We are a small firm that fits out warehouses and assembly halls, one customer at a time. Our customers cannot find people to carry totes between pallets, racks and trolleys all day. They want a two-armed humanoid torso on a mobile base that works where a person works, without rebuilding the hall.

It must pick a tote off the floor in front of it, put one on a high shelf, and travel between them through ordinary doors. Aisles are tight, so it must also drive sideways and turn on the spot. Floors are dry, indoor concrete with joints and the odd dock plate. People walk nearby: it must watch all round itself and have an emergency stop within reach. When it stops or loses power, neither the load nor the body may sink.

Each machine is set up for one customer, who may change the hand tools, so the tool flange must be standard. This is a premium product. Reliability and easy repair matter more than the last saving, but tooling must suit the small number built.

| Need | Target or limit |
|---|---|
| Built per year | 20 |
| Payload | 7.5 kg in each hand, 15 kg in both |
| Totes, footprint | 300 x 200 to 600 x 400 mm |
| Fingertip height | floor to 1,800 mm |
| Travel speed | at least 1.5 m/s |
| Base | at most 900 mm wide, 1,000 mm long |
| Height when travelling | at most 2,100 mm |
| Mass | at most 350 kg |
| Running time | 4 h per charge |
| Recharge | at most 4 h, without unplugging anything |
| Battery voltage | 51.2 V nominal, to suit our chargers |
| Tool flange | ISO 9409-1-50-4-M6 |

The designer's answer:

**What a floor pick asks**

Each hand carries 7.5 × 9.81 = 74 N. The hardest job is 15 kg lifted off the floor ahead of the base, because load, arms and torso all hang forward. With 300 kg of machine and 15 kg of load, a wheel carries 773 N on average. If it is about to tip over two wheels, each carries 1,545 N.

**Getting the shoulders down and up**

A lifting mast is the obvious choice. On an 860 mm base, a 400 mm deep tote in front has its middle 630 mm from the mast. An arm of 918 mm reaching that far drops only √(918² − 630²) = 668 mm. The torso's hem hangs 412 mm below the shoulder, so it would sit 256 mm above the floor, inside the base.

A folding leg with ankle, knee and hip lets the torso lean out instead. Folded, the hip is 794 mm high. Leaning 82°, the shoulder is 896 mm high and about 500 mm ahead of the base, so the fingertips reach the floor. Stretched, the shoulder is at 2,042 mm.

The links are 290 and 585 mm. Two equal links of 437 mm, leaning back 73°, would put the knee's edge 418 + 93 = 511 mm behind centre, past the base's 430 mm. The short shin keeps it at 370 mm.

**One drive for four heavy axes**

Turntable, ankle, knee and hip share one module: an 8.2 N m motor and a hollow 161:1 cycloidal reducer. The motor could give 1,320 N m, so the reducer's 1,000 N m average is the limit. The knee needs an estimated 910 N m in the loaded floor pick. At 40°/s that is 910 × 0.698 = 635 W. The leg's supply cable is laid out for 2 × 6 A × 51.2 V = 614 W, so with a full load the controller holds the knee to 20°/s: 910 × 0.349 = 318 W, which leaves 296 W for losses and the other drives.

Each link has two cheeks. The left one sits on the reducer, the right one on an idler hub with a 66 mm bore for the cables.

**Moving sideways over joints**

Roller wheels move in every direction, but their small rollers suit floor joints badly. Four steered wheels of 160 mm do the same with solid tyres. They give 4 × 15 / 0.08 = 750 N, against 315 N to accelerate at 1 m/s². Turning a standing wheel takes about 1,545 × 0.7 × 0.0135 = 15 N m; steering gives 24. Rubber pads 4 mm thick are meant to help the wheels settle on uneven floors, but give only about 1,545 × 4 / (10,100 mm² × 2 MPa) = 0.3 mm; how far they yield is to be tested.

The 36 kg battery lies between the wheels, its underside 36 mm above the floor.

**Arms within a few newton metres**

| Axis | Payload alone, N m | With own weight, estimated | Rated / peak |
|---|---|---|---|
| Shoulder | 74 × 0.893 = 66 | 110 | 140 / 229 |
| Elbow | 74 × 0.598 = 44 | 60 | 64 / 80 |
| Wrist pitch | 74 × 0.313 = 23 | 26 | 30 / 60 |

Three sizes of hollow strain wave module cover the waist and arms. The upper arm's twist has the elbow's size, and the forearm's roll has 27 N m.

An elbow drive on the pivot would push the forearm's roll drive about 33 mm outward and add 74 × 0.033 = 2.4 N m, over half the elbow's margin. So the roll drive sits at the pivot. The elbow drive lies 98 mm above it and works through two cranks and links.

The links' lever is 42 mm at best, 22 mm with the arm straight and only 20 mm at full bend. Holding 60 N m there puts 60 / (2 × 0.020) = 1,500 N in each link. A straight link would hit the pivot's bearing boss, so it bows 27 mm and bends: 1,500 × 27 / 141 mm³ = 287 MPa. A brake stop's 3,200 N makes it 613 MPa. That calls for 42CrMo4, quenched and tempered.

Two modules in the forearm turn the wrist through rods and a bevel differential. Both share each axis, and their weight stays out of the hand. The gripper is bought: 250 N on two faces at 0.3 friction holds 150 N.

**Twenty a year: cut, cast or print**

| Pieces | Material | Process | What it asks of the shape |
|---|---|---|---|
| Chassis plates, walls, forks | steel S235 | laser, bend, weld | flat blanks |
| Skirts, deck, leg covers | aluminium 5052-H32 | laser | flat, 3 to 4 mm |
| Ankle and hip drums | aluminium A356 | sand casting, milling | 7 mm walls, stock on machined faces |
| Leg cheeks, torso frame | aluminium 6061-T6 | milling | pockets open to one side |
| Arm structure | aluminium 7075-T6 | milling, turning | bores reached from outside |
| Cranks, links, rods | steel 42CrMo4 | milling | flat profiles |
| Body shells, rear head | PA12 | powder printing | 2 to 3 mm walls, bosses included |
| Visor | PC | thermoforming | one open shell |
| Wheel pads | natural rubber | cut from sheet | flat |

The cast drums are hollow barrels flowing into round feet. Milled from solid, most of the block would become chips.

**Stopping without sinking**

Leg, waist, arm and neck drives have power-off brakes. At the knee, 10.7 × 161 = 1,720 N m holds against 910. The gripper's worm locks itself. Four stop buttons, one on each side of the base, and two 270° scanners, at opposite corners in a slot round the base, open a contactor that cuts the drive rail; the computer stays on. A single button in front would leave people beside and behind the base without one. The other three sit in the 3 mm skirts, each on a 1 mm yellow plate, since the ring nut needs 4 mm.

**Cables through the middle**

Power and bus run from driver to driver through the turntable, idler hubs and waist to a board in the torso. Each arm continues the chain through its hollow modules. Cables run outside only at the elbow and from the forearm to the hand.

**Built from the floor up**

1. Build and test the nineteen modules.
2. Weld the chassis; fit battery, lower skirts and ledge.
3. Fit wheels and turntable to the main plate and lower it on.
4. Add base electrics, skirts and deck, then leg, waist and torso.
5. Fit the arms from the bench, then head and covers.

For service, four screws free the lower rear door. Behind it, two more screws and two plugs free the battery, which slides out. A left side door opens the upper base; the lead of its stop button is long enough to unplug there.

**Check against the brief**

| Target | Verdict |
|---|---|
| 20 a year | met: no piece needs an injection mould |
| 7.5 kg per hand, 15 kg in both | to be tested: estimates are within ratings, elbow and knee closely, except for the twisted waist |
| Totes to 600 x 400 mm | to be tested with the smallest and the largest loaded tote |
| Floor to 1,800 mm | met in geometry: arm 918 mm, shoulder 896 to 2,042 mm high |
| 1.5 m/s | met: 25 rad/s × 0.08 m = 2.0 m/s |
| Base 900 x 1,000 mm | met: 832 x 905 mm over the stop buttons |
| Height 2,100 mm | met: 1,875 mm folded |
| 350 kg | to be tested: budgeted at 300 kg |
| 4 h running | to be tested: 4.1 kWh allows 1.02 kW on average |
| 4 h recharge | to be tested: 80 Ah / 27 A = 3.0 h plus taper, through rear contacts |
| 51.2 V | met |
| Sideways, turning on the spot | met: each wheel steers ±180° |
| Watching all round | to be tested: two 270° scanners at opposite corners |
| No sinking without power | to be tested: every lifting axis has a brake, the gripper a self-locking worm |
| Emergency stop within reach | missed: each side of the base has a button, but 302 mm up; ISO 13850 recommends 600 to 1,700 mm, so buttons must go higher. A radio stop helps, but doesn't replace them |
| Tool flange | met: four M6 on a 50 mm circle, 31.5 mm centring, 6 mm pin |
| Joints and dock plates | open: the wheels need sprung travel, not in the model yet |
| Ordinary doors | to be worked out: the base takes 832 mm, a 600 mm tote with both hands perhaps more |
| Reliability, easy repair | not shown: bearing lives and module swaps are to be worked out |
| Premium cost level | not costed |

Weak spots still open, and limits:

- In the loaded floor pick it has an estimated 11° left before it tips, so the controller guards the centre of mass. Once a stop cuts the drives it can't, so the controller also bars driving unless the leg is folded and the torso upright. Wheels locking at 0.7 friction tip it if its centre of mass is above 250 / 0.7 = 357 mm, so the braking force must be worked out first. Before release, a stop with full load must be tested both in mid-pick and at full speed.
- The waist is rated at 140 N m. Twisted 90° with both loads at arm's length, it needs 2 × 110 × sin 45° = 156 N m at a 45° lean. There and beyond, it draws on its peak, so the controller must limit lean and twist together; that limit isn't set yet.
- At full bend the elbow module's own peak would put 120 / (2 × 0.020) = 3,000 N on each pivot bearing, above its static rating of about 2,300 N. The controller therefore holds the elbow to 80 N m, which gives 2,000 N. It can't limit the brake, which in a sudden stop can pass on up to 0.8 × 160 = 128 N m, or 3,200 N. That needs stronger bearings, or a brake that slips at 2,300 × 2 × 0.020 = 92 N m. Before release, the bearings must then be checked after stops with full load at full bend.
- The elbow stops at 120°, where the forearm nears the drive barrel.
- The controller keeps wrist pitch and yaw together under 70°, short of the rods' dead centre.

design.py (build123d, millimetres) builds the pieces and their assembly, and ends with product, the parts list, where each made piece names the folder of its shop programs. Part 1 of 5:

FILE: design.py
"""Two-armed industrial on a folding leg and a four-wheel steered base: 29 axes and two grippers."""
import functools
import math
from bisect import bisect
from collections import defaultdict
from contextlib import contextmanager
from dataclasses import dataclass, replace
from itertools import accumulate

from build123d import *


# ---------------------------------------------------------------- pose, in degrees
ANKLE_ANGLE = 73  # the shin leans back from upright
KNEE_ANGLE = 141.5  # bend of the knee
ELBOW_ANGLE = 26
ARM_TWIST = {"left": 0, "right": -5}  # about z

# ---------------------------------------------------------------- fits
PRESS = 0.02  # interference of a press fit, on the diameter
GEAR_PRESS, BEARING_PRESS, BUSH_PRESS = 0.03, 0.01, 0.05  # the same on the ground yaw shaft, in a small ball bearing and round a wrapped bush
SLIP = 0.04  # play of a pilot or a running fit, on the diameter
SPIGOT = 0.12  # play of a large spigot in a milled bore
BOND = 0.06  # glue gap, on the diameter
LEAD_IN = 0.5  # chamfer on pilots, seats and bores

# ---------------------------------------------------------------- base
BASE_W, BASE_L, CORNER_R = 780, 860, 35
SKIRT_H, SKIRT_T = 160, 3
LOWER_Z, UPPER_Z = 28, 228  # lower edges of the two skirts
POST_WING, POST_FOOT, POST_HEAD = 24, 8, 14  # wings behind the panels, and the steps at the post's ends
STUD_IN, STUD_Z, CLINCH_HOLE = 16, (35, 120), 5.4  # hidden studs of the skirt panels, and nuts for the doors' screws
DECK_Z, DECK_T, DECK_INSET, DECK_HOLE = 385, 4, 6, 300
DECK_SIDE, DECK_END = (348, 312), (267, 393)  # outermost screws of the rows along a side and along an end
FLOOR_T, MAIN_T, LEDGE_T, PLATE_INSET = 6, 8, 3, 9
FLOOR_Z = LOWER_Z + POST_FOOT  # top of the floor plate
MAIN_Z = UPPER_Z + POST_FOOT  # top of the main plate
LEDGE_Z = LOWER_Z + SKIRT_H - POST_HEAD  # underside of the ledge in the slot
CORE_X, CORE_Y, CORE_T, CORE_TOP = 322, 362, 2, 226  # the dark walls inside the slot
CORE_GAP = 72  # what the walls leave open for a scanner
TUNNEL_X, TUNNEL_T, TUNNEL_L, TUNNEL_FLANGE = 152, 5, 680, 40
TUNNEL_WINDOW, RIB_REACH = (70, 190, 125, 90), 312  # from, to, height and width of the windows
PEDESTAL_D, PEDESTAL_WALL, PEDESTAL_RING_D, PEDESTAL_RING_T, PEDESTAL_Z = 220, 6, 226, 14, 356
PANEL_X, PANEL_Z, PANEL_L, PANEL_H, SWITCH_PITCH, SWITCH_HOLE = 199, 302, 220, 88, 134, 22.3  # 22 mm panel switches, IEC 60947-5-1
DISH_D, DISH_FLOOR_D, DISH_DEPTH, PANEL_T = 70, 40, 8, 12
STOP_PLATE, STOP_PROUD, REAR_STOP_X = (60, 1), 26, -180  # yellow plate under a skirt's stop button, how far the button stands out, and its place seen from behind
NOTCH_Y, NOTCH_W, NOTCH_H, NOTCH_R, NOTCH_RIM = 234, 96, 40, 22, 7
SCANNER_AT, SCANNER_D, SCANNER_Z = (305, -353), 84, (192, 278)
BATTERY = (280, 680, 105)
DISC_D, DISC_T, DISC_Z, DISC_PCD = 312, 10, 387, 282
WHEEL_AT, WHEEL_D, WHEEL_W = (250, 265), 160, 54
FORK_W, FORK_T, FORK_B, FORK_TOP = 76, 6, 64, 182
FORK_TIP, FORK_HOLE, FORK_SLOT = 16, 24, (14, 40)
AXLE_D, AXLE_FLATS, AXLE_END = 12, 10, FORK_W / 2 + FORK_T + 16
STEER_MODULE, STEER_TEETH, PINION_TEETH, STEER_FACE = 1.5, 72, 18, 13
PINION_BORE, KEY_W, KEYWAY = 12, 4, 7.8  # parallel key DIN 6885 4 x 4
STEER_CENTRES = STEER_MODULE * (STEER_TEETH + PINION_TEETH) / 2
SLEW = (35, 95, 15)  # bore, outside and width of the slewing ring
SLEW_Z, STEER_PLATE_T, STEER_PAD_T = 197, 12, 4
LONG_PIN = (8, MAIN_T + STEER_PAD_T, 6, 8)  # a shoulder screw: diameter, length, thread and its length

# ---------------------------------------------------------------- leg
ANKLE_Z, SHIN, THIGH = 495, 290, 585
DRUM_R, DRUM_WALL, DRUM_SEAT, RING_T = 92, 7, 28, 12
CHEEK_T, CHEEK_FLOOR, CHEEK_RIM, COVER_T, COVER_LIP, COVER_SCREW_R = 28, 8, 8, 3, 4, 77.5
SHIN_X, THIGH_X, THIGH_R = 140, 171, 93  # inner faces of the cheeks
FOOT_R, FOOT_BORE, FOOT_BLEND, HIP_TOP = 103, 160, 18, 110
BACK_PLATE, BACK_PLATE_T, CROSS_BAR = (-8, 430), 5, (438, 474)  # along the thigh
SHIN_WEB = (130, 194)
IDLER_BEARING = (80, 100, 10)

# ---------------------------------------------------------------- waist, torso and head; heights from the hip axis
NECK_TOP, NECK_TOP_R, NECK_WEB, FLUTE_R = 227, 89, 15, 89.2
WAIST_BEARING, WAIST_RING_D, WAIST_RING_TOP = (80, 165, 22), 176, 255
FRAME_Z, FRAME_T, FRAME_TOP, TOP_T, FRAME_HALF = 290, 10, 727, 8, 58
TRAY_T = 4
SHOULDER = (225, 8, 672)
SEAM_Z, SEAM_GAP, SHELL_WALL, FLANK_X = 610, 1, 3, 163
SHELL_SCREW_X, SHELL_SCREW_Z = 85, 11
GRILLE_Z, GRILLE_R, GRILLE_PITCH, GRILLE_HOLE = 683, 40, 7, 2.2
# height, half width, front, back, fullness
TORSO_ROWS = [(260, 128, -98, 98, 3.4), (272, 149, -112, 111, 3.7), (292, 164, -121, 117, 4.1), (330, 170, -124, 119, 4.4), (480, 170, -124, 120, 4.4), (600, 171, -123, 120, 4.2),
              (660, 175, -117, 118, 3.7), (705, 181, -105, 114, 3.2), (740, 186, -90, 106, 2.8), (763, 183, -77, 98, 2.4), (783, 147, -65, 90, 2.2), (807, 100, -50, 78, 2)]
ARMHOLE = [(-104, 575, 22), (-104, 615, 30), (-64, 712, 110), (-18, 758, 50), (44, 758, 50), (88, 700, 90), (98, 575, 22)]
ARMHOLE_X, HEM_HOLE = 132, 124
BELLY_SLOT, BELLY_SLOT_W = [(14, 281), (72, 286), (128, 305)], 13
NECK_HOLE = (96, 80, -2)  # half axes and middle
SLEEVE_ROWS = [(735, 95.4, -81.4, 77.4), (755, 95, -80, 77), (780, 94, -71, 76), (804, 90, -60, 71), (818, 71, -57, 59), (838, 55, -57, 47), (885, 49, -57, 39)]
SLEEVE_T = 1.5
NECK_Y, NECK_PITCH_Z, SERVO_D, SERVO_L = -10, 885, 58, 44
HEAD_ROWS = [(816, 34, -66, 10), (830, 48, -81, 28), (848, 61, -97, 43), (872, 72, -112, 56), (907, 84, -123, 69), (943, 92, -128, 78), (972, 95, -130, 81), (1081, 95, -130, 81)]
HEAD_DOME, HEAD_WALL, HEAD_SEAM_Y = 95, 2, -55
JAW = ((HEAD_SEAM_Y, 829), (58, 878))  # the head's lower edge, at the chin and at the nape
LENS_Z, LENS_D, SHELF_Z = 884, 28, 985

# ---------------------------------------------------------------- arm; from the shoulder's centre
SHOULDER_FACE, COLLAR_R, HUB_D = 72, 41, 68  # the pitch module's output lies this far inboard
BARREL_R, BARREL_FRONT, BARREL_REAR = 52, -47, 48
CAP_R, CAP_SEAM, CAP_FRONT, CAP_BEVEL = 54, 3, -58, 8
YOKE_T, YOKE_R, YOKE_TOP, YOKE_FOOT = 18, 50, -55, -73
ARM_R, ARM_RING_H, ARM_STEP = 49, 16, -150
ARM_PANEL, ARM_PANEL_Y = ((23, -98), (13, -144)), -41.5
CRANK_Z, CRANK_R, CRANK_PIN_R, CRANK_PHASE = -197, 40, 42, -62  # the phase is from straight ahead, with the arm stretched
ELBOW_BARREL_R, ELBOW_HALF, ELBOW_BLOCK, ELBOW_BACK, TONGUE_HALF = 43, 42, 36, 57, 22
ELBOW = (6, -295)
ELBOW_BOSS_R, ELBOW_CHEEK_T, ELBOW_OUT = 29, 7, 54
LINK_X, LINK_T, LINK_W, LINK_BOW = 49, 7, 13, 27
# forearm; from the elbow's pivot
ROLL_R, ROLL_TOP, ROLL_FACE = 35, 10, -71
FORE_IN, FORE_OUT, FORE_HALF, FORE_TOP_HALF, FORE_TOP_END = 34, 45, 40, 24, -91
FORE_CONE = ((35, -71), (50, -97), (61, -150))
ACTUATOR_Z, WRIST_Z = {"inner": -124, "outer": -200}, -285
WRIST_R, WRIST_PLATE_OUT, WRIST_PIN_R, ROD_X, ROD_T = 30, 40, 21, 46, 5
BRIDGE_Z, TIE_BAR_Z = (-144, -180), (-232, -239)
# hand; from the wrist's centre
HAND_ARM, HAND_ARM_R, HAND_BASE = (28, 38), 20, (-50, -58)
SENSOR_D, SENSOR_END, ADAPTER_D, ADAPTER_END = 78, -76, 75, -100
HAND_COLLAR = [(47, -72), (47, -108), (42, -128), (42, -165)]
POD_X, POD_T, POD_Z, POD_L, POD_W = 84, 19, -130, 132, 82
OUTER_PIVOT, INNER_PIVOT, FINGER_LINK, KNUCKLE, FINGERTIP = (32, -203), (13, -212), (-3, -62), (60, -222), -338

# ---------------------------------------------------------------- screws: pitch, clearance hole, cap head, counterbore, countersunk head, key
# Cap screws are class 12.9, the others 10.9; all that go into metal are set with medium threadlocker.
THREAD = {2.5: (0.45, 2.9, 4.5, 5.5, 5.5, 2), 3: (0.5, 3.4, 5.5, 6.5, 6.72, 2.5), 4: (0.7, 4.5, 7, 8, 8.96, 3), 5: (0.8, 5.5, 8.5, 10, 11.2, 4), 6: (1, 6.6, 10, 11, 13.44, 5),
          8: (1.25, 9, 13, 14, 17.92, 6), 10: (1.5, 11, 16, 18, 22.4, 8)}
CAP, FLUSH, BUTTON = "ISO4762", "ISO10642", "ISO7380"
ADD, CUT, KEEP = Mode.ADD, Mode.SUBTRACT, Mode.INTERSECT
X, Y, Z = Vector(1, 0, 0), Vector(0, 1, 0), Vector(0, 0, 1)


# ================================================================ sketches
def polar(r, angle):
    return r * math.cos(math.radians(angle)), r * math.sin(math.radians(angle))


def circle(d, at=(0, 0)):
    return Face(Wire.make_circle(d / 2, Plane(origin=(*at, 0))))


def outline(points):
    """A closed outline through (x, y) or (x, y, corner radius)."""
    face = Face(Wire.make_polygon([(*p[:2], 0) for p in points]))
    for p in points:
        if len(p) > 2 and p[2]:
            face = face.fillet_2d(p[2], [min(face.vertices(), key=lambda v: math.dist((v.X, v.Y), p[:2]))])
    return face if face.normal_at().Z > 0 else -face


def rect(x0, x1, y0, y1, r=0):
    return outline([(x0, y0, r), (x1, y0, r), (x1, y1, r), (x0, y1, r)])


def slot(a, b, width):
    a, b = Vector(*a), Vector(*b)
    u = (b - a).normalized() * width / 2
    n = Vector(-u.Y, u.X)
    return Face(Wire([Edge.make_line(a - n, b - n), Edge.make_three_point_arc(b - n, b + u, b + n), Edge.make_line(b + n, a + n), Edge.make_three_point_arc(a + n, a - u, a - n)]))


def merged(faces, less=()):
    """One sketch of several, less others."""
    sketch = faces[0].fuse(*faces[1:]) if len(faces) > 1 else faces[0]
    sketch = sketch.cut(*less) if less else sketch
    return max(Compound(list(sketch) if isinstance(sketch, list) else [sketch]).clean().faces(), key=lambda f: f.area)


def blended(face, radius, where=lambda x, y: True):
    """Rounds the sketch's sharp corners."""
    def sharp(v):
        ways = [e.tangent_at(0 if (e.position_at(0) - Vector(v)).length < 1e-4 else 1) for e in face.edges() if any((Vector(w) - Vector(v)).length < 1e-4 for w in e.vertices())]
        return len(ways) == 2 and abs(ways[0].dot(ways[1])) < 0.999
    return face.fillet_2d(radius, [v for v in face.vertices() if sharp(v) and where(v.X, v.Y)])


def mirrored(half):
    """The points of an outline that is symmetric about its second axis."""
    return [*half, *((-p[0], *p[1:]) for p in reversed(half) if p[0])]


def gear_outline(module, teeth, backlash=0.1):
    """Involute teeth, 20 degrees; a tooth stands on +x."""
    pitch = module * teeth / 2
    base, root, tip = pitch * math.cos(math.radians(20)), pitch - 1.25 * module, pitch + module
    involute = lambda r: math.tan(a := math.acos(min(base / r, 1))) - a
    half = lambda r: math.degrees((math.pi * module / 2 - backlash) / (2 * pitch) + involute(pitch) - involute(r))
    low, edges = max(base, root), []
    for k in range(teeth):
        at = lambda r, side, k=k: (*polar(r, 360 * k / teeth + side * half(r)), 0)
        if root < low:
            edges += [Edge.make_line(at(root, side), at(low, side)) for side in (-1, 1)]
        edges += [Edge.make_three_point_arc(at(low, side), at((low + tip) / 2, side), at(tip, side)) for side in (-1, 1)]
        edges += [Edge.make_line(at(tip, -1), at(tip, 1)), Edge.make_line(at(root, 1), at(root, -1, k + 1))]
    return Face(Wire(edges))


# ================================================================ features, for use inside BuildPart
def across(axis, at):
    """The sketch plane square to an axis: (y, z) for x, (x, z) for y, (x, y) for z."""
    return {"x": Plane.YZ.offset(at), "y": Plane.XZ.offset(-at), "z": Plane.XY.offset(at)}[axis]


def pad(sketch, axis, start, end, mode=ADD):
    """Extrudes a sketch, or several, along an axis."""
    way = {"x": X, "y": Y, "z": Z}[axis] * math.copysign(1, end - start)
    faces = [across(axis, start) * f for f in (sketch if isinstance(sketch, list) else [sketch])]
    extrude(faces, amount=abs(end - start), dir=way, mode=mode)


def pocket(sketch, axis, start, end):
    pad(sketch, axis, start, end, CUT)


def revolved(profile):
    return Solid.revolve(Plane.XZ * outline(profile), 360, Axis.Z)


def turn(profile, at=Location(), mode=ADD):
    """Revolves a profile of (radius, z) about the z axis of a place."""
    add(at * revolved(profile), mode=mode)


def bevelled(profile, corners, size=LEAD_IN):
    """The profile with a chamfer at the corners of those numbers."""
    out = []
    for k, p in enumerate(profile):
        near = profile[k - 1], profile[(k + 1) % len(profile)]
        out += [tuple(a + (b - a) * size / math.dist(p[:2], q[:2]) for a, b in zip(p[:2], q[:2])) for q in near] if k in corners else [p]
    return out


def sleeve(bore, outside, z0, z1):
    return [(bore / 2, z0), (outside / 2, z0), (outside / 2, z1), (bore / 2, z1)]


def spot(point, way, x=None):
    """A place whose z axis points that way."""
    way = Vector(way).normalized()
    return Plane(origin=point, z_dir=way, x_dir=x if x is not None else X if abs(way.X) < 1e-6 else Z.cross(way)).location


def ring_of(pcd, count, z, way=Z, start=0):
    return [spot((*polar(pcd / 2, start + 360 * k / count), z), way) for k in range(count)]


def radial(r, z, angles):
    return [spot((*polar(r, a), z), (*polar(1, a), 0)) for a in angles]


def point(frame, p=(0, 0, 0)):
    return [round(v, 6) for v in (frame * Pos(*p)).position]


def way(frame, v):
    return [round(c, 9) for c in (frame * Pos(*Vector(v).normalized())).position - frame.position]


@dataclass(frozen=True)
class Bolts:
    """A set of like screws: each stands at a spot and passes grip before its thread takes hold."""
    kind: str
    size: float
    length: float
    grip: float
    spots: list

    @property
    def name(self):
        return {CAP: "Cap screw", FLUSH: "Flush screw", BUTTON: "Button screw"}[self.kind] + f" M{self.size}x{self.length}"

    @property
    def depth(self):
        return math.ceil(self.length + 1.5 * THREAD[self.size][0])

    def seen_from(self, frame):
        return replace(self, spots=[frame.inverse() * s for s in self.spots])

    def placed(self, frame):
        return replace(self, spots=[frame * s for s in self.spots])

    def threads(self):
        return [{"male": False, "d": self.size, "pitch": THREAD[self.size][0], "from": point(s, (0, 0, -self.grip)), "to": point(s, (0, 0, -self.depth))} for s in self.spots]


def holes(spots, profile):
    tool = revolved(profile)
    add([s * tool for s in spots], mode=CUT)


def drill(spots, d, depth, above=0):
    holes(spots, sleeve(0, d, -depth, above))


def clear(bolts, sink=0, extra=0.0):
    """Clearance holes, countersunk for flush heads; sink: the counterbore above the head's seat."""
    _, hole, _, bore, cone, _ = THREAD[bolts.size]
    top = [(hole / 2, (hole - cone) / 2), (cone / 2 + sink, sink)] if bolts.kind == FLUSH else [(hole / 2, 0), (bore / 2, 0), (bore / 2, sink)][:3 if sink else 1]
    holes(bolts.spots, [(0, -bolts.grip - extra), (hole / 2, -bolts.grip - extra), *top, (0, sink)])


def tap(bolts, through=0, lead=0.0):
    """Tapped holes: blind, with the drill's run-out, or through a wall of that thickness."""
    pitch, r, top = THREAD[bolts.size][0], bolts.size / 2, lead - bolts.grip
    if through:
        return holes(bolts.spots, sleeve(0, bolts.size, -bolts.grip - through, top))
    core, end = r - pitch / 2, -bolts.depth - 2 * pitch
    holes(bolts.spots, [(0, end), (core, end), (core, -bolts.depth), (r, -bolts.depth), (r, top), (0, top)])


def insert_spots(bolts):
    """Where the heat-set inserts stand that these screws go into."""
    return [s * Pos(0, 0, -bolts.grip) for s in bolts.spots]


def sockets(spots, width, depth, high=3):
    """Shrouds of a bought unit's sockets, whose mouths are at the spots."""
    add([s * Solid.make_box(width + 2, depth + 2, high + 1, Plane((-width / 2 - 1, -depth / 2 - 1, -high - 1))) for s in spots])
    add([s * Solid.make_box(width, depth, high - 0.5, Plane((-width / 2, -depth / 2, 0.5 - high))) for s in spots], mode=CUT)


def edges_at(part, axis, at, where=lambda c: True):
    """The edges that lie in the plane square to an axis."""
    k = "xyz".index(axis)
    return [e for e in part.edges() if all(abs(tuple(e.position_at(t))[k] - at) < 1e-4 for t in (0, 0.37, 1)) and where(e.position_at(0.5))]


# ================================================================ sculpted bodies, lofted through rows
def section(z, half, front, back, fullness):
    """A superellipse at height z, in two halves that meet at the flanks."""
    middle, edges = (front + back) / 2, []
    for deep in (back - middle, front - middle):
        turns = [k * math.pi / 400 for k in range(401)]
        fine = [Vector(half * math.copysign(abs(math.cos(t)) ** (2 / fullness), math.cos(t)), middle + deep * (abs(math.sin(t)) ** (2 / fullness) if 0 < k < 400 else 0), z) for k, t in enumerate(turns)]
        run = [0, *accumulate((b - a).length for a, b in zip(fine, fine[1:]))]
        spots = [(bisect(run, s := run[-1] * k / 12) - 1, s) for k in range(1, 12)]
        points = [fine[0], *(fine[i] + (fine[i + 1] - fine[i]) * ((s - run[i]) / (run[i + 1] - run[i])) for i, s in spots), fine[-1]]
        edges.append(Edge.make_spline(points, [Y * math.copysign(run[-1] / 12, side * deep) for side in (1, -1)], parameters=list(range(13)), scale=False))
    return Wire(edges)


def even(rows, count):
    """Rows at even steps, on curves that pass through the given ones and never overshoot them."""
    steps = [math.hypot(b[0] - a[0], max(abs(v - u) for u, v in zip(a[1:4], b[1:4]))) for a, b in zip(rows, rows[1:])]
    rates = [[(v - u) / h for u, v in zip(a, b)] for a, b, h in zip(rows, rows[1:], steps)]
    slopes = [rates[0], *([2 * p * q / (p + q) if p * q > 0 else 0 for p, q in zip(a, b)] for a, b in zip(rates, rates[1:])), rates[-1]]
    out = []
    for i in range(count):
        s, k = i * sum(steps) / (count - 1), 0
        while k < len(steps) - 1 and s > steps[k]:
            s, k = s - steps[k], k + 1
        t, h = s / steps[k], steps[k]
        out.append([(1 + 2 * t) * (1 - t) ** 2 * a + t * (1 - t) ** 2 * h * p + t * t * (3 - 2 * t) * b + t * t * (t - 1) * h * q for a, b, p, q in zip(rows[k], rows[k + 1], slopes[k], slopes[k + 1])])
    return out


def lofted(rows, wall=0.0, dome=0, count=24, fullness=2.0):
    """A smooth solid through rows; with wall, the room inside it, which runs past the open ends; dome closes the top."""
    rows = [(*r, fullness)[:5] for r in rows]
    if wall:
        slope = lambda k, i: (rows[min(k + 1, len(rows) - 1)][i] - rows[max(k - 1, 0)][i]) / (rows[min(k + 1, len(rows) - 1)][0] - rows[max(k - 1, 0)][0])
        rows = [(r[0], *(r[i] + side * wall * math.hypot(1, slope(k, i)) for i, side in ((1, -1), (2, 1), (3, -1))), r[4]) for k, r in enumerate(rows)]
        rows[0], rows[-1] = (rows[0][0] - 0.2, *rows[0][1:]), (rows[-1][0] + (-wall if dome else 0.2), *rows[-1][1:])
    if dome:
        z, half, front, back, n = rows.pop()
        middle = (front + back) / 2
        rows += [(z - (dome - wall) * (1 - math.sqrt(1 - f * f)), half * f, middle + (front - middle) * f, middle + (back - middle) * f, n) for f in (1, 0.99, 0.97, 0.93, 0.87, 0.8, 0.7, 0.6, 0.5, 0.4, 0.3, 0.2, 0.08)]
    return Solid.make_loft([section(*r) for r in even(rows, count)])


# ================================================================ standard parts
def hexagon(af):
    return outline([polar(af / math.sqrt(3), 60 * k) for k in range(6)])


def make_screw(kind, size, length):
    _, _, cap, _, cone, key = THREAD[size]
    r = size / 2
    head = {CAP: [(r, 0), (cap / 2, 0), (cap / 2, 0.9 * size), (cap / 2 - 0.1 * size, size), (0, size)],
            FLUSH: [(r, r - cone / 2), (cone / 2, 0), (0, 0)],
            BUTTON: [(r, 0), (0.95 * size, 0), (0.95 * size, 0.08 * size), (0.75 * size, 0.36 * size), (0.42 * size, 0.55 * size), (0, 0.55 * size)]}[kind]
    with BuildPart() as screw:
        turn([(0, -length), (0.8 * r, -length), (r, 0.1 * size - length), *head])
        pocket(hexagon(key if kind == CAP else 0.63 * size), "z", head[-1][1], head[-1][1] - 0.42 * size)
    return screw.part


def make_shoulder_screw(d, length, size, thread):
    with BuildPart() as screw:
        turn([(0, -thread), (size / 2, -thread), (size / 2, 0), (d / 2 - SLIP / 2, 0), (d / 2 - SLIP / 2, length), (0.8 * d, length), (0.8 * d, length + 2), (0.8 * d - 0.5, length + 2.5), (0, length + 2.5)])
        pocket(hexagon(size / 2 + 0.5), "z", length + 2.5, length)
    return screw.part


def pin_thread(_d, _length, size, thread):
    return [{"male": True, "d": size, "pitch": THREAD[size][0], "from": [0, 0, 0], "to": [0, 0, -thread]}]


def make_nut(size, af, height):
    with BuildPart() as nut:
        pad(merged([hexagon(af)], [circle(size)]), "z", 0, height)
    return nut.part


def make_lock_nut():
    with BuildPart() as nut:
        add(make_nut(AXLE_D, 18, 10.8))
        turn([(AXLE_D / 2, 10.8), (8.45, 10.8), (7.2, 14.4), (AXLE_D / 2, 14.4)])
    return nut.part


def make_clinch_nut():
    with BuildPart() as nut:
        turn([(2, -0.9), (CLINCH_HOLE / 2, -0.9), (CLINCH_HOLE / 2, 0), (3.95, 0), (3.95, 2), (2, 2)])
    return nut.part


def make_weld_stud():
    with BuildPart() as stud:
        turn([(0, 0), (2.75, 0), (2.75, 0.8), (2, 0.8), (2, 12), (0, 12)])
    return stud.part


def stud_holes(spots, depth, d=4.5):
    """With a relief for the stud's flange."""
    holes(spots, [(0, 0), (3.75, 0), (d / 2, d / 2 - 3.75), (d / 2, -depth), (0, -depth)])


def make_ring(bore, outside, width):
    """Bushes, washers and encoder rings."""
    with BuildPart() as ring:
        turn(sleeve(bore, outside, 0, width))
    return ring.part


def make_insert(size):
    with BuildPart() as insert:
        turn(sleeve(size, size + 1, -2 * size, 0))
    return insert.part


def make_standoff(size, length, stud):
    with BuildPart() as standoff:
        pad(hexagon(1.6 * size + 0.5), "z", 0, length)
        pad(circle(size), "z", 0, -stud)
        pocket(circle(size), "z", length, length - min(3 * size, length - 2))
    return standoff.part


def standoff_entry(size, length, stud):
    pitch = THREAD[size][0]
    return {"bought": f"hexagon standoff M{size} x {length:g}, male and female", "material": "steel", "finish": "zinc steel",
            "threads": [{"male": True, "d": size, "pitch": pitch, "from": [0, 0, 0], "to": [0, 0, -stud]}, {"male": False, "d": size, "pitch": pitch, "from": [0, 0, length], "to": [0, 0, length - min(3 * size, length - 2)]}]}


def make_inner_ring(bore, outside, width):
    with BuildPart() as ring:
        turn(sleeve(bore, bore + 0.32 * (outside - bore), 0, width))
    return ring.part


def make_outer_ring(bore, outside, width):
    """With the balls and seals."""
    seal, race = (bore + 0.32 * (outside - bore)) / 2 + 0.05, (outside - 0.32 * (outside - bore)) / 2
    with BuildPart() as ring:
        turn([(race, 0), (outside / 2, 0), (outside / 2, width), (race, width), (race, width - 0.3), (seal, width - 0.3), (seal, 0.3), (race, 0.3)])
    return ring.part


def race(r, z, size):
    """The vee of a crossed roller or four-point track, as profile points from below."""
    return [(r, z - size), (r + size, z), (r, z + size)]


# ================================================================ joint modules
@dataclass(frozen=True)
class Module:
    """A rotary joint module. Its output face is z = 0, and its body lies toward +z."""
    name: str
    reducer: str
    ratio: int
    rated: float  # N m at the output: the less of the reducer's permissible average torque and what the motor gives through it
    peak: float
    torque: float  # N m of the motor
    case_d: float
    case_pcd: float
    case_screw: tuple  # size, count, length
    proud: float  # how far the output stands in front of the case
    gear_end: float
    cup_d: float
    out_d: float
    out_t: float
    out_pcd: float
    out_screw: tuple  # size, count
    pilot: tuple  # diameter, height
    housing_d: float
    rear_pcd: float
    rear_screw: float
    web: float
    stator: tuple  # outside, inside, stack, overhang of the windings
    rotor_bore: float
    bearing: tuple
    tube: tuple  # outside, bore
    brake: tuple  # diameter, length
    grams: tuple  # reducer, motor, brake
    leads: tuple  # the motor's wire, its rated amps, and the width of its slot in the end shield

    stack_z = property(lambda m: m.gear_end + m.web + 1 + m.stator[3])
    stack_end = property(lambda m: m.stack_z + m.stator[2])
    shield_z = property(lambda m: m.stack_end + m.stator[3] + 1)
    shield_end = property(lambda m: m.shield_z + m.web)
    brake_end = property(lambda m: m.shield_end + m.brake[1])
    board_z = property(lambda m: m.brake_end + 7)
    front_bearing_z = property(lambda m: m.gear_end - 4)
    rear_bearing_z = property(lambda m: m.shield_end - 1 - m.bearing[2])
    spigot_z = property(lambda m: m.gear_end - 5)
    nose_d = property(lambda m: m.bearing[0] - 1)
    nose_flats = property(lambda m: round(0.92 * m.nose_d, 1))
    input_span = property(lambda m: (m.out_t + 2, m.spigot_z - 1))
    brake_span = property(lambda m: (m.shield_end + 1.5, m.brake_end + 2.5))
    lead_r = property(lambda m: m.stator[0] / 2 - 3.5 if m.case_d < 80 else m.stator[0] / 2 - 6)
    brake_lead_r = property(lambda m: m.brake[0] / 2 - 2)
    plug_x = property(lambda m: 40 if m.case_d > 100 else m.tube[0] / 2 + 11)
    standoff = property(lambda m: (m.rear_screw, m.board_z - m.shield_end - EAR_T, m.web + EAR_T + 2 * m.rear_screw))


EAR_T, BOARD_T, PLUG_Y = 2, 1.6, 9
# the nets on the pins of each kind of bus plug
TRUNK_NETS = ["+48V", "+48V", "+24V", "CANH", "GND", "GND", "GND", "CANL"]
BRANCH_NETS = ["+48V", "CANH", "GND", "CANL"]
WHEEL_NETS = ["WHEEL", "STEER", "CANH", "GND", "GND", "CANL"]
ARM_NETS = ["+48V", "GND", "CANH", "CANL", "LINK+", "LINK-"]
COMPUTER_NETS = ["+24V", "CANH", "CANH_L", "CANH_R", "LINK+_L", "LINK+_R", "GND", "CANL", "CANL_L", "CANL_R", "LINK-_L", "LINK-_R"]
LEG = Module("Leg", "cycloidal reducer, hollow, frame 100, with main bearing and seal", 161, 1000, 2000, 8.2, 150, 167, (8, 8, 20), 1, 60, 122, 128, 24, 106, (10, 8), (80, 4),
             130, 122, 4, 7, (115, 88, 50, 8), 72, (40, 52, 7), (28, 24), (84, 18), (8300, 2150, 620), ("AWG16", 18, 8))
SIZE_25 = Module("Size 25", "strain wave reducer, high-torque cup unit 25, with crossed roller bearing and seal", 160, 140, 229, 1.25, 90, 81, (4, 6, 45), 5, 38, 63.5, 68, 16, 48, (5, 6), (26, 2),
                 90, 81, 3, 3, (70, 51, 18, 5), 40, (25, 37, 7), (18, 15), (48, 8), (1000, 390, 95), ("AWG18", 13, 6.5))
SIZE_20 = Module("Size 20", "strain wave reducer, high-torque cup unit 20, with crossed roller bearing and seal", 160, 64, 120, 0.6, 74, 66.5, (3, 6, 40), 4, 32, 51, 56, 13, 40, (4, 6), (22, 2),
                 74, 66.5, 2.5, 3, (60, 44, 12, 5), 33, (20, 32, 7), (14, 11.5), (44, 6), (600, 210, 60), ("AWG22", 6.5, 5.5))
SIZE_17 = Module("Size 17", "strain wave reducer, flat cup unit 17, with crossed roller bearing and seal", 120, 27, 37, 0.3, 62, 55, (3, 6, 30), 4, 24, 43, 46, 10, 33, (3, 6), (19, 2),
                 62, 55, 2.5, 2, (50, 36, 8, 4), 26, (17, 26, 5), (11, 9), (37, 6), (330, 95, 42), ("AWG24", 2.5, 4.5))
MODULES = (LEG, SIZE_25, SIZE_20, SIZE_17)


def case_bolts(m, through=0):
    """From the front: the leg's reducer by its flange, the others through link flange and case into the housing."""
    size, count, length = m.case_screw
    if m is LEG:
        return Bolts(CAP, size, length + (20 if through else 0), 3.5 + through, ring_of(m.case_pcd, count, m.proud + RING_T - 3.5, -Z, 22.5))
    return Bolts(FLUSH, size, length, m.gear_end - 0.5, ring_of(m.case_pcd, count, 0.5, -Z))


def output_bolts(m, grip, kind=CAP):
    size, count = m.out_screw
    length = min(n for n in (8, 10, 12, 14, 16, 20, 25) if n >= grip + 1.1 * size)
    return Bolts(kind, size, length, grip, ring_of(m.out_pcd, count, -grip, -Z, 0 if m in (SIZE_25, SIZE_20) else 180 / count))


def output_threads(m):
    size = m.out_screw[0]
    return replace(output_bolts(m, 0), length=min(2 * size, m.out_t - 3))


def motor_bolts(m):
    return Bolts(CAP, 5, 16, 8, ring_of(140, 4, m.gear_end + 8, Z, 45))


def rear_bolts(m):
    """The standoffs' studs, which also hold brake and end shield."""
    return Bolts(CAP, m.rear_screw, m.standoff[2], m.web + EAR_T, ring_of(m.rear_pcd, 3, m.shield_end + EAR_T, Z, 90))


def board_bolts(m):
    return Bolts(CAP, m.rear_screw, 6 if m.rear_screw < 4 else 8, BOARD_T, ring_of(m.rear_pcd, 3, m.board_z + BOARD_T, Z, 90))


def ring_seat(bearing):
    """Radius of the bore that a bearing's outer ring is pressed into."""
    return (bearing[1] - BEARING_PRESS) / 2


def flatted(d, across):
    """A shaft's section with two flats."""
    return merged([circle(d)], [rect(-d, d, s * across / 2, s * d) for s in (1, -1)])


def cut_flats(d, across, z0, z1):
    pocket([rect(-d, d, s * across / 2, s * d) for s in (1, -1)], "z", z0, z1)


def make_reducer_case(m):
    """Outer ring of the output bearing, and the rigid gear ring."""
    r, track, cup = m.case_d / 2, m.out_d / 2 + 0.1, m.cup_d / 2
    flange = [(DRUM_R, m.proud), (DRUM_R, m.proud + RING_T), (r - SLIP / 2, m.proud + RING_T), (r - SLIP / 2, m.gear_end)] if m is LEG else [(r, m.proud), (r, m.gear_end)]
    with BuildPart() as case:
        turn([*flange, (cup + 0.5, m.gear_end), (cup + 0.5, m.spigot_z - 0.5), (cup + 0.1, m.spigot_z - 0.5), (cup + 0.1, m.out_t + 0.5), (track, m.out_t + 0.5),
              *race(track, (m.proud + m.out_t) / 2 + 1, m.case_d / 45)[::-1], (track, m.proud)])
        if m is LEG:
            clear(case_bolts(m), sink=9)
            tap(motor_bolts(m))
        else:
            drill(case_bolts(m).spots, THREAD[m.case_screw[0]][1], m.gear_end)
    return case.part


def make_reducer_output(m):
    """Inner ring of the output bearing with its rollers, and the cup or disc carrier."""
    bore, r, cup, wall = m.tube[0] / 2 + BOND / 2, m.out_d / 2, m.cup_d / 2, 14 if m is LEG else 0.8
    with BuildPart() as output:
        turn([(bore, -m.pilot[1]), (m.pilot[0] / 2 - SLIP / 2, -m.pilot[1]), (m.pilot[0] / 2 - SLIP / 2, 0), (r, 0), *race(r, (m.proud + m.out_t) / 2 + 1, m.case_d / 45), (r, m.out_t),
              (cup, m.out_t), (cup, m.spigot_z - 1), (cup - wall, m.spigot_z - 1), (cup - wall, m.out_t), (bore, m.out_t)])
        tap(output_threads(m))
    return output.part


def make_reducer_input(m):
    """Wave generator, or the eccentric with its discs."""
    r, (z0, z1) = m.cup_d / 2 - (14.1 if m is LEG else 0.9), m.input_span
    with BuildPart() as generator:
        turn([(0, z0), (0.6 * r, z0), (0.6 * r, z0 + 1), (r, z0 + 1), (r, z1), (0, z1)])
        pocket(flatted(m.nose_d, m.nose_flats + SLIP), "z", z0, z1)
    return generator.part


def make_stator(m):
    outside, inside, _, over = m.stator
    with BuildPart() as stator:
        turn(sleeve(inside, outside, m.stack_z, m.stack_end))
        turn(sleeve(inside + 2, outside - 4, m.stack_z - over, m.stack_end + over))
    return stator.part


def make_rotor(m):
    with BuildPart() as rotor:
        turn(sleeve(m.rotor_bore, m.stator[1] - 1.2, m.stack_z, m.stack_end))
    return rotor.part


def make_motor_housing(m):
    seat, bore, spigot, r = ring_seat(m.bearing), (m.stator[0] + BOND) / 2, m.cup_d / 2 + 0.5 + PRESS / 2, m.housing_d / 2
    flange = [(m.case_d / 2 - 0.5, m.gear_end), (m.case_d / 2 - 0.5, m.gear_end + 8), (r, m.gear_end + 8)] if m is LEG else [(r, m.gear_end)]
    profile = [(seat - 1.5, m.spigot_z), (spigot, m.spigot_z), (spigot, m.gear_end), *flange, (r, m.shield_z), (bore, m.shield_z), (bore, m.stack_z), (bore - 1.2, m.stack_z),
               (bore - 1.2, m.gear_end + m.web), (seat, m.gear_end + m.web), (seat, m.front_bearing_z), (seat - 1.5, m.front_bearing_z)]
    with BuildPart() as housing:
        turn(bevelled(profile, (1, len(flange) + 4, len(flange) + 8)))
        clear(motor_bolts(m)) if m is LEG else tap(case_bolts(m))
        tap(rear_bolts(m))
    return housing.part


def make_rotor_shaft(m):
    bore, nose, seat, shoulder = m.tube[0] / 2 + 0.75, (m.nose_d - BOND) / 2, (m.bearing[0] + BEARING_PRESS) / 2, m.bearing[0] / 2 + 1.3
    rotor, first, end = (m.rotor_bore - BOND) / 2, m.front_bearing_z + m.bearing[2], m.brake_span[1]
    with BuildPart() as shaft:
        turn(bevelled([(bore, m.input_span[0]), (nose, m.input_span[0]), (nose, m.front_bearing_z - 1), (seat, m.front_bearing_z - 0.3), (seat, first), (shoulder, first), (shoulder, m.stack_z - 1.5),
                       (rotor + 1, m.stack_z - 1.5), (rotor + 1, m.stack_z), (rotor, m.stack_z), (rotor, m.stack_end - 0.5), (shoulder, m.stack_end - 0.5), (shoulder, m.rear_bearing_z), (seat, m.rear_bearing_z),
                       (seat, m.shield_end - 0.7), (nose, m.shield_end), (nose, end), (bore, end)], (1, 10, 16), 0.3))
        for span in (m.input_span, m.brake_span):
            cut_flats(m.nose_d, m.nose_flats, *span)
    return shaft.part


def make_end_shield(m):
    seat, spigot, face = ring_seat(m.bearing), m.stator[0] / 2, m.shield_z - 0.8
    boss = [(seat, face)] if m is LEG else [(seat, m.rear_bearing_z), (seat + 3, m.rear_bearing_z), (seat + 3, face)]
    with BuildPart() as shield:
        turn(bevelled([*boss, (spigot, face), (spigot, m.shield_z), (m.housing_d / 2, m.shield_z), (m.housing_d / 2, m.shield_end),
                       (seat - 1.5, m.shield_end), (seat - 1.5, m.shield_end - 1), (seat, m.shield_end - 1)], (0, len(boss)), 0.3))
        clear(rear_bolts(m))
        span = 8 if m is LEG else 3
        pocket(slot((-span, -m.lead_r), (span, -m.lead_r), m.leads[2]), "z", m.shield_z - 1, m.shield_end)  # way for the motor's leads
    return shield.part


def make_brake_body(m):
    """Magnet, springs and armature, on a plate with three ears."""
    bore, r, z = m.nose_d / 2 + 1, m.brake[0] / 2, m.shield_end
    with BuildPart() as brake:
        turn([(bore, z), (r, z), (r, m.brake_end), (bore, m.brake_end), (bore, z + 3.2), (r - 2, z + 3.2), (r - 2, z + 1.3), (bore, z + 1.3)])
        pad([slot(polar(r + m.rear_screw - 1, a), polar(m.rear_pcd / 2, a), 2.4 * m.rear_screw) for a in (90, 210, 330)], "z", z, z + EAR_T)
        clear(rear_bolts(m))
    return brake.part


def make_brake_disc(m):
    z = m.brake_span[0]
    with BuildPart() as disc:
        pad(merged([circle(m.brake[0] - 5)], [flatted(m.nose_d, m.nose_flats + SLIP)]), "z", z, z + 1.5)
    return disc.part


def make_cable_tube(m):
    """Turns with the output, guards the cables from the rotor and carries the output's encoder ring."""
    with BuildPart() as tube:
        turn(bevelled(sleeve(m.tube[1], m.tube[0], -m.pilot[1], m.board_z - 1), (0, 3)))
    return tube.part


def make_driver_board(m):
    with BuildPart() as board:
        pad(merged([circle(m.housing_d)], [circle(m.tube[0] + 2)]), "z", 0, BOARD_T)
        drill(ring_of(m.rear_pcd, 3, BOARD_T, Z, 90), {2.5: 2.7, 3: 3.2, 4: 4.3}[m.rear_screw], BOARD_T)
        if m in (LEG, SIZE_25):
            pitch, hole = (6, 2.15) if m is LEG else (4.8, 1.6)
            drill([Pos(x, -m.lead_r, BOARD_T) for x in (-pitch, 0, pitch)], hole, BOARD_T)  # for the motor's thick leads
        if m is not LEG:
            drill([Pos(s * m.plug_x + t * 6.25, PLUG_Y - 7.18, BOARD_T) for s, t in SIGNS], 1.7, BOARD_T)  # the Nano-Fit sockets' pegs
    return board.part


def module_seat(m, frame, depth):
    """Cuts a module's room into a link: the bore from behind, the flange's opening and its screw holes."""
    turn([(0, 0), (m.out_d / 2 + 0.5, 0), (m.out_d / 2 + 0.5, m.proud), (m.case_d / 2 + 0.05, m.proud), (m.case_d / 2 + 0.05, depth), (0, depth)], frame, CUT)
    clear(replace(case_bolts(m), grip=m.proud - 0.5).placed(frame))


def output_seat(m, frame, bolts, depth, sink=0):
    """Cuts the pilot bore and the screw holes of a piece that sits on a module's output."""
    r = m.pilot[0] / 2
    turn([(0, 0), (r + LEAD_IN, 0), (r, -LEAD_IN), (r, -depth), (0, -depth)], frame, CUT)
    clear(bolts.placed(frame), sink)


# ================================================================ base
SIGNS = [(1, 1), (-1, 1), (-1, -1), (1, -1)]
CORNER = (BASE_W / 2 - CORNER_R, BASE_L / 2 - CORNER_R)
POST_SCREW = 6  # the post's screw stands this far out from the centre of the corner, each way
POST_SPOTS = [(sx * (CORNER[0] + POST_SCREW), sy * (CORNER[1] + POST_SCREW)) for sx, sy in SIGNS]
DECK_SPOTS = [(sx * x, sy * y) for sx, sy in SIGNS for x, y in (DECK_SIDE, (DECK_SIDE[0], DECK_SIDE[1] / 3), DECK_END, (DECK_END[0] / 3, DECK_END[1]))]
DECK_POST = (5, DECK_Z - DECK_T - MAIN_Z, 8)
DECK_BOLTS = Bolts(FLUSH, 5, 12, DECK_T, [spot((*p, DECK_Z), Z) for p in DECK_SPOTS])
FLOOR_POST_BOLTS = Bolts(FLUSH, 6, 20, FLOOR_T, [spot((*p, FLOOR_Z - FLOOR_T), -Z) for p in POST_SPOTS])
MAIN_POST_BOLTS = Bolts(FLUSH, 6, 20, MAIN_T, [spot((*p, UPPER_Z), -Z) for p in POST_SPOTS])
LEDGE_BOLTS = Bolts(BUTTON, 6, 16, LEDGE_T, [spot((*p, LEDGE_Z + LEDGE_T), Z) for p in POST_SPOTS])
TUNNEL_STATIONS = (-315, -135, 135, 315)
TUNNEL_BOLTS = Bolts(CAP, 5, 14, MAIN_T, [spot((s * (TUNNEL_X - TUNNEL_FLANGE + 15), y, MAIN_Z), Z) for s in (1, -1) for y in TUNNEL_STATIONS])
BATTERY_FOOT = (115, BATTERY[1] / 2 + 20, 4)  # half width, half length and thickness of the plate under the pack
BATTERY_BOLTS = Bolts(CAP, 6, 10, BATTERY_FOOT[2], [spot((s * 100, BATTERY_FOOT[1] - 10, FLOOR_Z + BATTERY_FOOT[2]), Z) for s in (1, -1)])
TURNTABLE = spot((0, 0, PEDESTAL_Z + RING_T + LEG.proud), -Z)
DISC_BOLTS = Bolts(FLUSH, 6, 20, DISC_T, ring_of(DISC_PCD, 8, DISC_Z + DISC_T))
FOOT_BOLTS = Bolts(FLUSH, 8, 20, DISC_T, ring_of(182, 8, DISC_Z, -Z, 22.5))
# each wheel's frame: its +y points to the steering motor, toward the middle of the base
WHEEL_FRAMES = [Pos(sx * WHEEL_AT[0], sy * WHEEL_AT[1], 0) * Rot(0, 0, 180 if sy > 0 else 0) for sx, sy in SIGNS]
STEER_PLATE_Z = SLEW_Z + SLEW[2]
STEER_HANG = [(sx * 42, y) for sx in (1, -1) for y in (-24, 46)]
STEER_HANG_BOLTS = Bolts(CAP, LONG_PIN[2], LONG_PIN[3], 0, [Pos(*p, UPPER_Z - STEER_PAD_T) for p in STEER_HANG])
HANG_HOLE = LONG_PIN[0] + 0.2
SLEW_BOLTS = Bolts(CAP, 4, 16, SLEW[2] - 4.5, ring_of(83, 4, SLEW_Z + 4.5, -Z, 0))
FORK_BOLTS = Bolts(FLUSH, 5, 30, SLEW_Z - FORK_TOP + FORK_T, ring_of(49, 4, FORK_TOP - FORK_T, -Z, 45))
STEER_MOTOR_BOLTS = Bolts(CAP, 4, 12, 7, [spot((sx * 17, STEER_CENTRES + sy * 17, STEER_PLATE_Z + 5), -Z) for sx, sy in SIGNS])
STEER_SOCKETS = {side: spot((side * 27, STEER_CENTRES, MAIN_Z + 85), side * X) for side in (1, -1)}  # either may be used
SCANNER_FRAMES = [Pos(s * SCANNER_AT[0], s * SCANNER_AT[1], 0) * Rot(0, 0, 90 - 90 * s) for s in (1, -1)]
SCANNER_BOLTS = Bolts(CAP, 4, 12, 5, [spot((*polar(SCANNER_D / 2 + 9, a), MAIN_Z + 5), Z) for a in (55, 175)])
POWER_BOARD, POWER_BOARD_AT, BOARD_POST = (220, 110), Pos(0, -235, MAIN_Z + 10), (4, 10, 6)
POWER_SOCKETS = {"J1": (44, -36), "J2": (18, -36), "J3": (16, 40), "J4": (88, 34), "J5": (-88, 34), "J6": (-88, -32), "J7": (88, -32), "J8": (60, 40), "J9": (68, -45)}
POWER_BOARD_HOLES = [(x, y) for x in (-104, 0, 104) for y in (-49, 49)]
CONTACTOR_AT, SAFETY_AT, CHARGER_AT = Pos(-45, -340, MAIN_Z), Pos(260, 0, MAIN_Z), Pos(0, BASE_L / 2 - SKIRT_T, UPPER_Z + 60)
CONTACTOR, SAFETY_BOX = (62, 56, 58), (70, 120, 60)
BATTERY_SOCKETS = [spot((s * 60, BATTERY[1] / 2 + 3, FLOOR_Z + 60), Y) for s in (1, -1)]  # behind the door
SAFETY_SOCKETS = [Pos(x, y, SAFETY_BOX[2] + 3) for x, y in ((-18, -45), (-18, -15), (18, -45), (-18, 45), (18, 15), (18, -15), (-18, 15), (18, 45))]
FOOT_LUGS = Bolts(CAP, 4, 10, 4, [spot((x, 0, 4), Z) for x in (-44, 44)])
PANEL_AT = spot((PANEL_X, -BASE_L / 2, PANEL_Z), -Y)
PANEL_STUDS = [(0, s * (PANEL_H / 2 + 9)) for s in (1, -1)]
CABLE_HOLES = [((0, -140), 44), ((60, -325), 44), ((-60, 325), 44)]


def base_outline(inset):
    return rect(inset - BASE_W / 2, BASE_W / 2 - inset, inset - BASE_L / 2, BASE_L / 2 - inset, CORNER_R - inset)


def make_floor_plate():
    with BuildPart() as plate:
        pad(base_outline(PLATE_INSET), "z", FLOOR_Z - FLOOR_T, FLOOR_Z)
        pocket([circle(188, point(f)[:2]) for f in WHEEL_FRAMES] + [rect(-85, 85, s * 30, s * 300, 25) for s in (1, -1)], "z", 0, FLOOR_Z)
        clear(FLOOR_POST_BOLTS)
        tap(BATTERY_BOLTS, through=FLOOR_T)
    return plate.part

def make_tunnel_wall():
    x, t, inner = TUNNEL_X, TUNNEL_T, TUNNEL_X - TUNNEL_FLANGE
    start, end, z, width = TUNNEL_WINDOW
    with BuildPart() as wall:
        pad(outline([(x, FLOOR_Z), (x + t, FLOOR_Z), (x + t, UPPER_Z, 2 * t), (inner, UPPER_Z), (inner, UPPER_Z - t), (x, UPPER_Z - t, t)]), "y", -TUNNEL_L / 2, TUNNEL_L / 2)
        pocket([slot((s * start, z), (s * end, z), width) for s in (1, -1)], "x", x, x + t)
        tap(TUNNEL_BOLTS, through=t)
    return wall.part


def make_chassis_rib():
    with BuildPart() as rib:
        pad(outline([(TUNNEL_X + TUNNEL_T, FLOOR_Z), (RIB_REACH, FLOOR_Z), (RIB_REACH, FLOOR_Z + 25, 10), (TUNNEL_X + 35, UPPER_Z - 20, 10), (TUNNEL_X + TUNNEL_T, UPPER_Z - 20)]), "y", -TUNNEL_T / 2, TUNNEL_T / 2)
    return rib.part


def make_battery_keeper():
    """The pack's foot slides under it, so that two screws at the door hold the pack."""
    x, y, t = BATTERY_FOOT
    with BuildPart() as keeper:
        pad(merged([rect(-x - 25, x + 25, FLOOR_Z, FLOOR_Z + 30)], [rect(-x - 0.5, x + 0.5, FLOOR_Z, FLOOR_Z + t + 0.5)]), "y", 10 - y, 10 - y + TUNNEL_T)
    return keeper.part


def steer_openings():
    """Room for the steering motor, and the way of the wheel's cable."""
    return [rect(-27, 27, STEER_CENTRES - 27, STEER_CENTRES + 27, 8), circle(30)]


def make_main_plate():
    with BuildPart() as plate:
        pad(base_outline(PLATE_INSET), "z", UPPER_Z, MAIN_Z)
        pocket([circle(PEDESTAL_D - 40), *(circle(d, p) for p, d in CABLE_HOLES), *(f * o for f in WHEEL_FRAMES for o in steer_openings()), *(f * circle(SCANNER_D + 2) for f in SCANNER_FRAMES),
                rect(-325, -180, -120, 120, 25)], "z", UPPER_Z, MAIN_Z)
        clear(MAIN_POST_BOLTS)
        clear(TUNNEL_BOLTS)
        drill([f * Pos(*p, MAIN_Z) for f in WHEEL_FRAMES for p in STEER_HANG], HANG_HOLE, MAIN_T)
        for bolts in (*(SCANNER_BOLTS.placed(f) for f in SCANNER_FRAMES), FOOT_LUGS.placed(CONTACTOR_AT), FOOT_LUGS.placed(SAFETY_AT)):
            tap(bolts, through=MAIN_T)
        drill([spot((*p, MAIN_Z), Z) for p in DECK_SPOTS], DECK_POST[0], MAIN_T)
        drill([POWER_BOARD_AT * Pos(*p, -BOARD_POST[1]) for p in POWER_BOARD_HOLES], BOARD_POST[0], MAIN_T)
    return plate.part


def make_pedestal_tube():
    with BuildPart() as tube:
        turn(sleeve(PEDESTAL_D - 2 * PEDESTAL_WALL, PEDESTAL_D, MAIN_Z, PEDESTAL_Z - PEDESTAL_RING_T))
    return tube.part


def make_pedestal_ring():
    with BuildPart() as ring:
        turn(bevelled(sleeve(LEG.case_d, PEDESTAL_RING_D, PEDESTAL_Z - PEDESTAL_RING_T, PEDESTAL_Z), (2, 3), 1))
        tap(case_bolts(LEG).placed(TURNTABLE), through=PEDESTAL_RING_T)
    return ring.part


def make_ledge():
    with BuildPart() as ledge:
        pad(merged([base_outline(SKIRT_T + 3.5)], [rect(5 - CORE_X, CORE_X - 5, 5 - CORE_Y, CORE_Y - 5, 10)]), "z", LEDGE_Z, LEDGE_Z + LEDGE_T)
        clear(LEDGE_BOLTS)
    return ledge.part


def make_core_wall(half):
    with BuildPart() as wall:
        pad(rect(-half, half - CORE_GAP, LEDGE_Z + LEDGE_T, CORE_TOP), "y", -CORE_T, 0)
    return wall.part


def make_deck():
    with BuildPart() as deck:
        pad(merged([base_outline(DECK_INSET + 0.5)], [circle(DECK_HOLE)]), "z", DECK_Z - DECK_T, DECK_Z)
        clear(DECK_BOLTS)
    return deck.part


def quarter(radius):
    return merged([circle(2 * radius)], [outline([(0, 0), (0, 50), (-50, 50), (-50, -50), (50, -50), (50, 0)])])


def post_section():
    """The outer quarter round shows between the panels; the wings lie behind them."""
    wing, back = CORNER_R - SKIRT_T, CORNER_R - 2 * SKIRT_T
    return merged([quarter(CORNER_R), outline([(1, 1), (1, wing), (-POST_WING, wing), (-POST_WING, back), (-4, back, 8.5), (-4, -4, 4), (back, -4, 8.5), (back, -POST_WING), (wing, -POST_WING), (wing, 1)])])


def make_corner_post():
    wing, back = CORNER_R - SKIRT_T, CORNER_R - 2 * SKIRT_T
    with BuildPart() as post:
        pad(post_section(), "z", 0, SKIRT_H)
        for r, z0, z1 in ((back, 0, POST_FOOT), (wing, SKIRT_H - POST_HEAD, SKIRT_H)):
            pocket(merged([quarter(r), rect(-40, r, -40, 0), rect(-40, 0, -40, r)]), "z", z0, z1)
        tap(Bolts(CAP, 6, 15, 0, [spot((POST_SCREW, POST_SCREW, POST_FOOT), -Z), spot((POST_SCREW, POST_SCREW, SKIRT_H - POST_HEAD), Z)]))
        stud_holes([spot(p, w) for z in STUD_Z for p, w in (((-STUD_IN, wing, z), Y), ((wing, -STUD_IN, z), X))], SKIRT_T, CLINCH_HOLE)
    return post.part


def skirt_studs(half):
    return [(s * (half - STUD_IN), z) for s in (1, -1) for z in STUD_Z]


def notch(grow):
    return outline([(-NOTCH_W / 2 - grow, 0), (NOTCH_W / 2 + grow, 0), (NOTCH_W / 2 + grow, NOTCH_H + grow, NOTCH_R + grow), (-NOTCH_W / 2 - grow, NOTCH_H + grow, NOTCH_R + grow)])


def panel_outline(grow):
    return slot((PANEL_H / 2 - PANEL_L / 2, 0), (PANEL_L / 2 - PANEL_H / 2, 0), PANEL_H + 2 * grow)


def door_bolts(half):
    return Bolts(FLUSH, 4, 10, SKIRT_T, [Pos(*p, 0) for p in skirt_studs(half)])


def make_skirt(half, cutouts=(), door=False):
    """A flat panel seen from outside, with its outer face at z = 0."""
    with BuildPart() as skirt:
        pad(merged([rect(0.2 - half, half - 0.2, 0, SKIRT_H)], cutouts), "z", -SKIRT_T, 0)
        if door:
            clear(door_bolts(half))
    return skirt.part


def stop_hole(x=0):
    return circle(SWITCH_HOLE, (x, PANEL_Z - UPPER_Z))


def make_battery_door():
    return make_skirt(CORNER[0], door=True)


def make_side_door():
    return make_skirt(CORNER[1], [stop_hole()], door=True)


def make_end_skirt():
    return make_skirt(CORNER[0])


def make_side_skirt():
    return make_skirt(CORNER[1])


def make_switch_skirt():
    return make_skirt(CORNER[0], [Pos(PANEL_X, PANEL_Z - UPPER_Z) * panel_outline(0.2)])


def make_charging_skirt():
    """With the openings for the charging contacts and a stop button."""
    z = CHARGER_AT.position.Z - UPPER_Z
    return make_skirt(CORNER[0], [rect(-45, 45, z - 18, z + 18, 4), stop_hole(REAR_STOP_X)], door=True)


def make_notched_skirt():
    return make_skirt(CORNER[1], [Pos(-NOTCH_Y, 0) * notch(0), stop_hole()])


def make_notch_trim():
    with BuildPart() as trim:
        pad(merged([notch(NOTCH_RIM - 2)], [notch(-2)]), "z", 0, 2)
        pad(merged([notch(-0.1)], [notch(-2)]), "z", -SKIRT_T - 2, 0)
    return trim.part


def make_control_plate():
    front = 1.5
    with BuildPart() as plate:
        pad(panel_outline(0), "z", front - PANEL_T, front)
        chamfer(edges_at(plate, "z", front), 1)
        pad(blended(merged([panel_outline(4), *(circle(20, p) for p in PANEL_STUDS)]), 6.5), "z", front - PANEL_T, -SKIRT_T)
        holes([Pos(s * SWITCH_PITCH / 2, 0, front) for s in (1, -1)], [(0, -PANEL_T), (SWITCH_HOLE / 2, -PANEL_T), (SWITCH_HOLE / 2, -DISH_DEPTH), (DISH_FLOOR_D / 2, -DISH_DEPTH), (DISH_D / 2, 0), (0, 0)])
        stud_holes([Pos(*p, -SKIRT_T) for p in PANEL_STUDS], PANEL_T)
    return plate.part


SWITCH_THREAD = {"d": 22, "pitch": 1, "from": [0, 0, DISH_DEPTH - PANEL_T], "to": [0, 0, -16]}


def make_switch(head):
    """The head of a 22 mm panel switch, with its threaded neck."""
    with BuildPart() as switch:
        turn([(0, -16), (11, -16), (11, 0), *head])
    return switch.part


def make_switch_block():
    """Ring nut and contact block."""
    panel = PANEL_T - DISH_DEPTH
    with BuildPart() as block:
        turn(sleeve(22, 30, -10, -panel))
        pad(rect(-15, 15, -15, 15, 2), "z", -24, -10)
        pocket(circle(22), "z", -16.5, -10)
    return block.part


def make_stop_button():
    return make_switch([(17, 0), (17, 5), (13, 6), (13, 12), (17.5, 13), (17.5, 23, 3), (0, 25)])


def make_selector():
    with BuildPart() as selector:
        add(make_switch([(17.5, 0), (17.5, 8, 2), (13, 8), (13, 10), (0, 10)]))
        pad(rect(-4.5, 4.5, -14, 14, 3), "z", 10, 25)
    return selector.part


def make_scanner():
    r, (z0, z1) = SCANNER_D / 2, SCANNER_Z
    with BuildPart() as scanner:
        turn([(0, z0), (r - 9, z0), (r - 6, z0 + 4), (r - 3, z0 + 26), (r, z0 + 28), (r, z1, 4), (0, z1)])
        pad([slot(polar(r - 6, a), polar(r + 9, a), 14) for a in (55, 175)], "z", MAIN_Z, MAIN_Z + 5)
        clear(SCANNER_BOLTS)
    return scanner.part


def make_battery():
    (w, l, h), (x, y, t) = BATTERY, BATTERY_FOOT
    with BuildPart() as battery:
        pad(rect(-w / 2, w / 2, -l / 2, l / 2, 8), "z", FLOOR_Z, FLOOR_Z + h)
        pad(rect(-x, x, -y, y, 6), "z", FLOOR_Z, FLOOR_Z + t)
        clear(BATTERY_BOLTS)
        sockets(BATTERY_SOCKETS, 21.4, 10.4)
    return battery.part


def make_lugged_box(width, depth, height):
    """Contactor, safety controller and speaker box: a case on two screw lugs."""
    with BuildPart() as box:
        pad(rect(-width / 2, width / 2, -depth / 2, depth / 2, 4), "z", 0, height)
        pad(slot((-44, 0), (44, 0), 14), "z", 0, 4)
        clear(FOOT_LUGS)
    return box.part


def make_contactor():
    with BuildPart() as contactor:
        add(make_lugged_box(*CONTACTOR))
        drill([Pos(x, 10, CONTACTOR[2]) for x in (-6, 6)], 6, 12)
        drill([Pos(x, -16, CONTACTOR[2]) for x in (-5, 0, 5)], 3, 10)
    return contactor.part


def make_safety_controller():
    with BuildPart() as controller:
        add(make_lugged_box(*SAFETY_BOX))
        sockets(SAFETY_SOCKETS, 16.4, 11.4)
    return controller.part


def make_charging_contacts():
    with BuildPart() as block:
        pad(merged([rect(-66, 66, -22, 22, 4)], [circle(5.8, (s * 56, 0)) for s in (1, -1)]), "z", -5, 0)
        pad(rect(-44.5, 44.5, -17.5, 17.5, 4), "z", -26, SKIRT_T - 1)
        pad([rect(s * 6, s * 40, -13, 13, 2) for s in (1, -1)], "z", 0, SKIRT_T)
    return block.part


def make_flat_board(size, spots):
    with BuildPart() as board:
        pad(merged([rect(-size[0] / 2, size[0] / 2, -size[1] / 2, size[1] / 2)], [circle(4.3, p) for p in spots]), "z", 0, BOARD_T)
    return board.part


def make_power_board():
    return make_flat_board(POWER_BOARD, POWER_BOARD_HOLES)


def make_turn_plate():
    z0, r = TURNTABLE.position.Z, DECK_HOLE / 2 - 1
    with BuildPart() as plate:
        turn(bevelled([(0, z0), (80, z0), (90, z0 + 6), (r, z0 + 6), (r, DISC_Z), (0, DISC_Z)], (3, 4)))
        output_seat(LEG, TURNTABLE, output_bolts(LEG, 9), 20, sink=10)
        tap(DISC_BOLTS, through=DISC_Z - z0)
    return plate.part
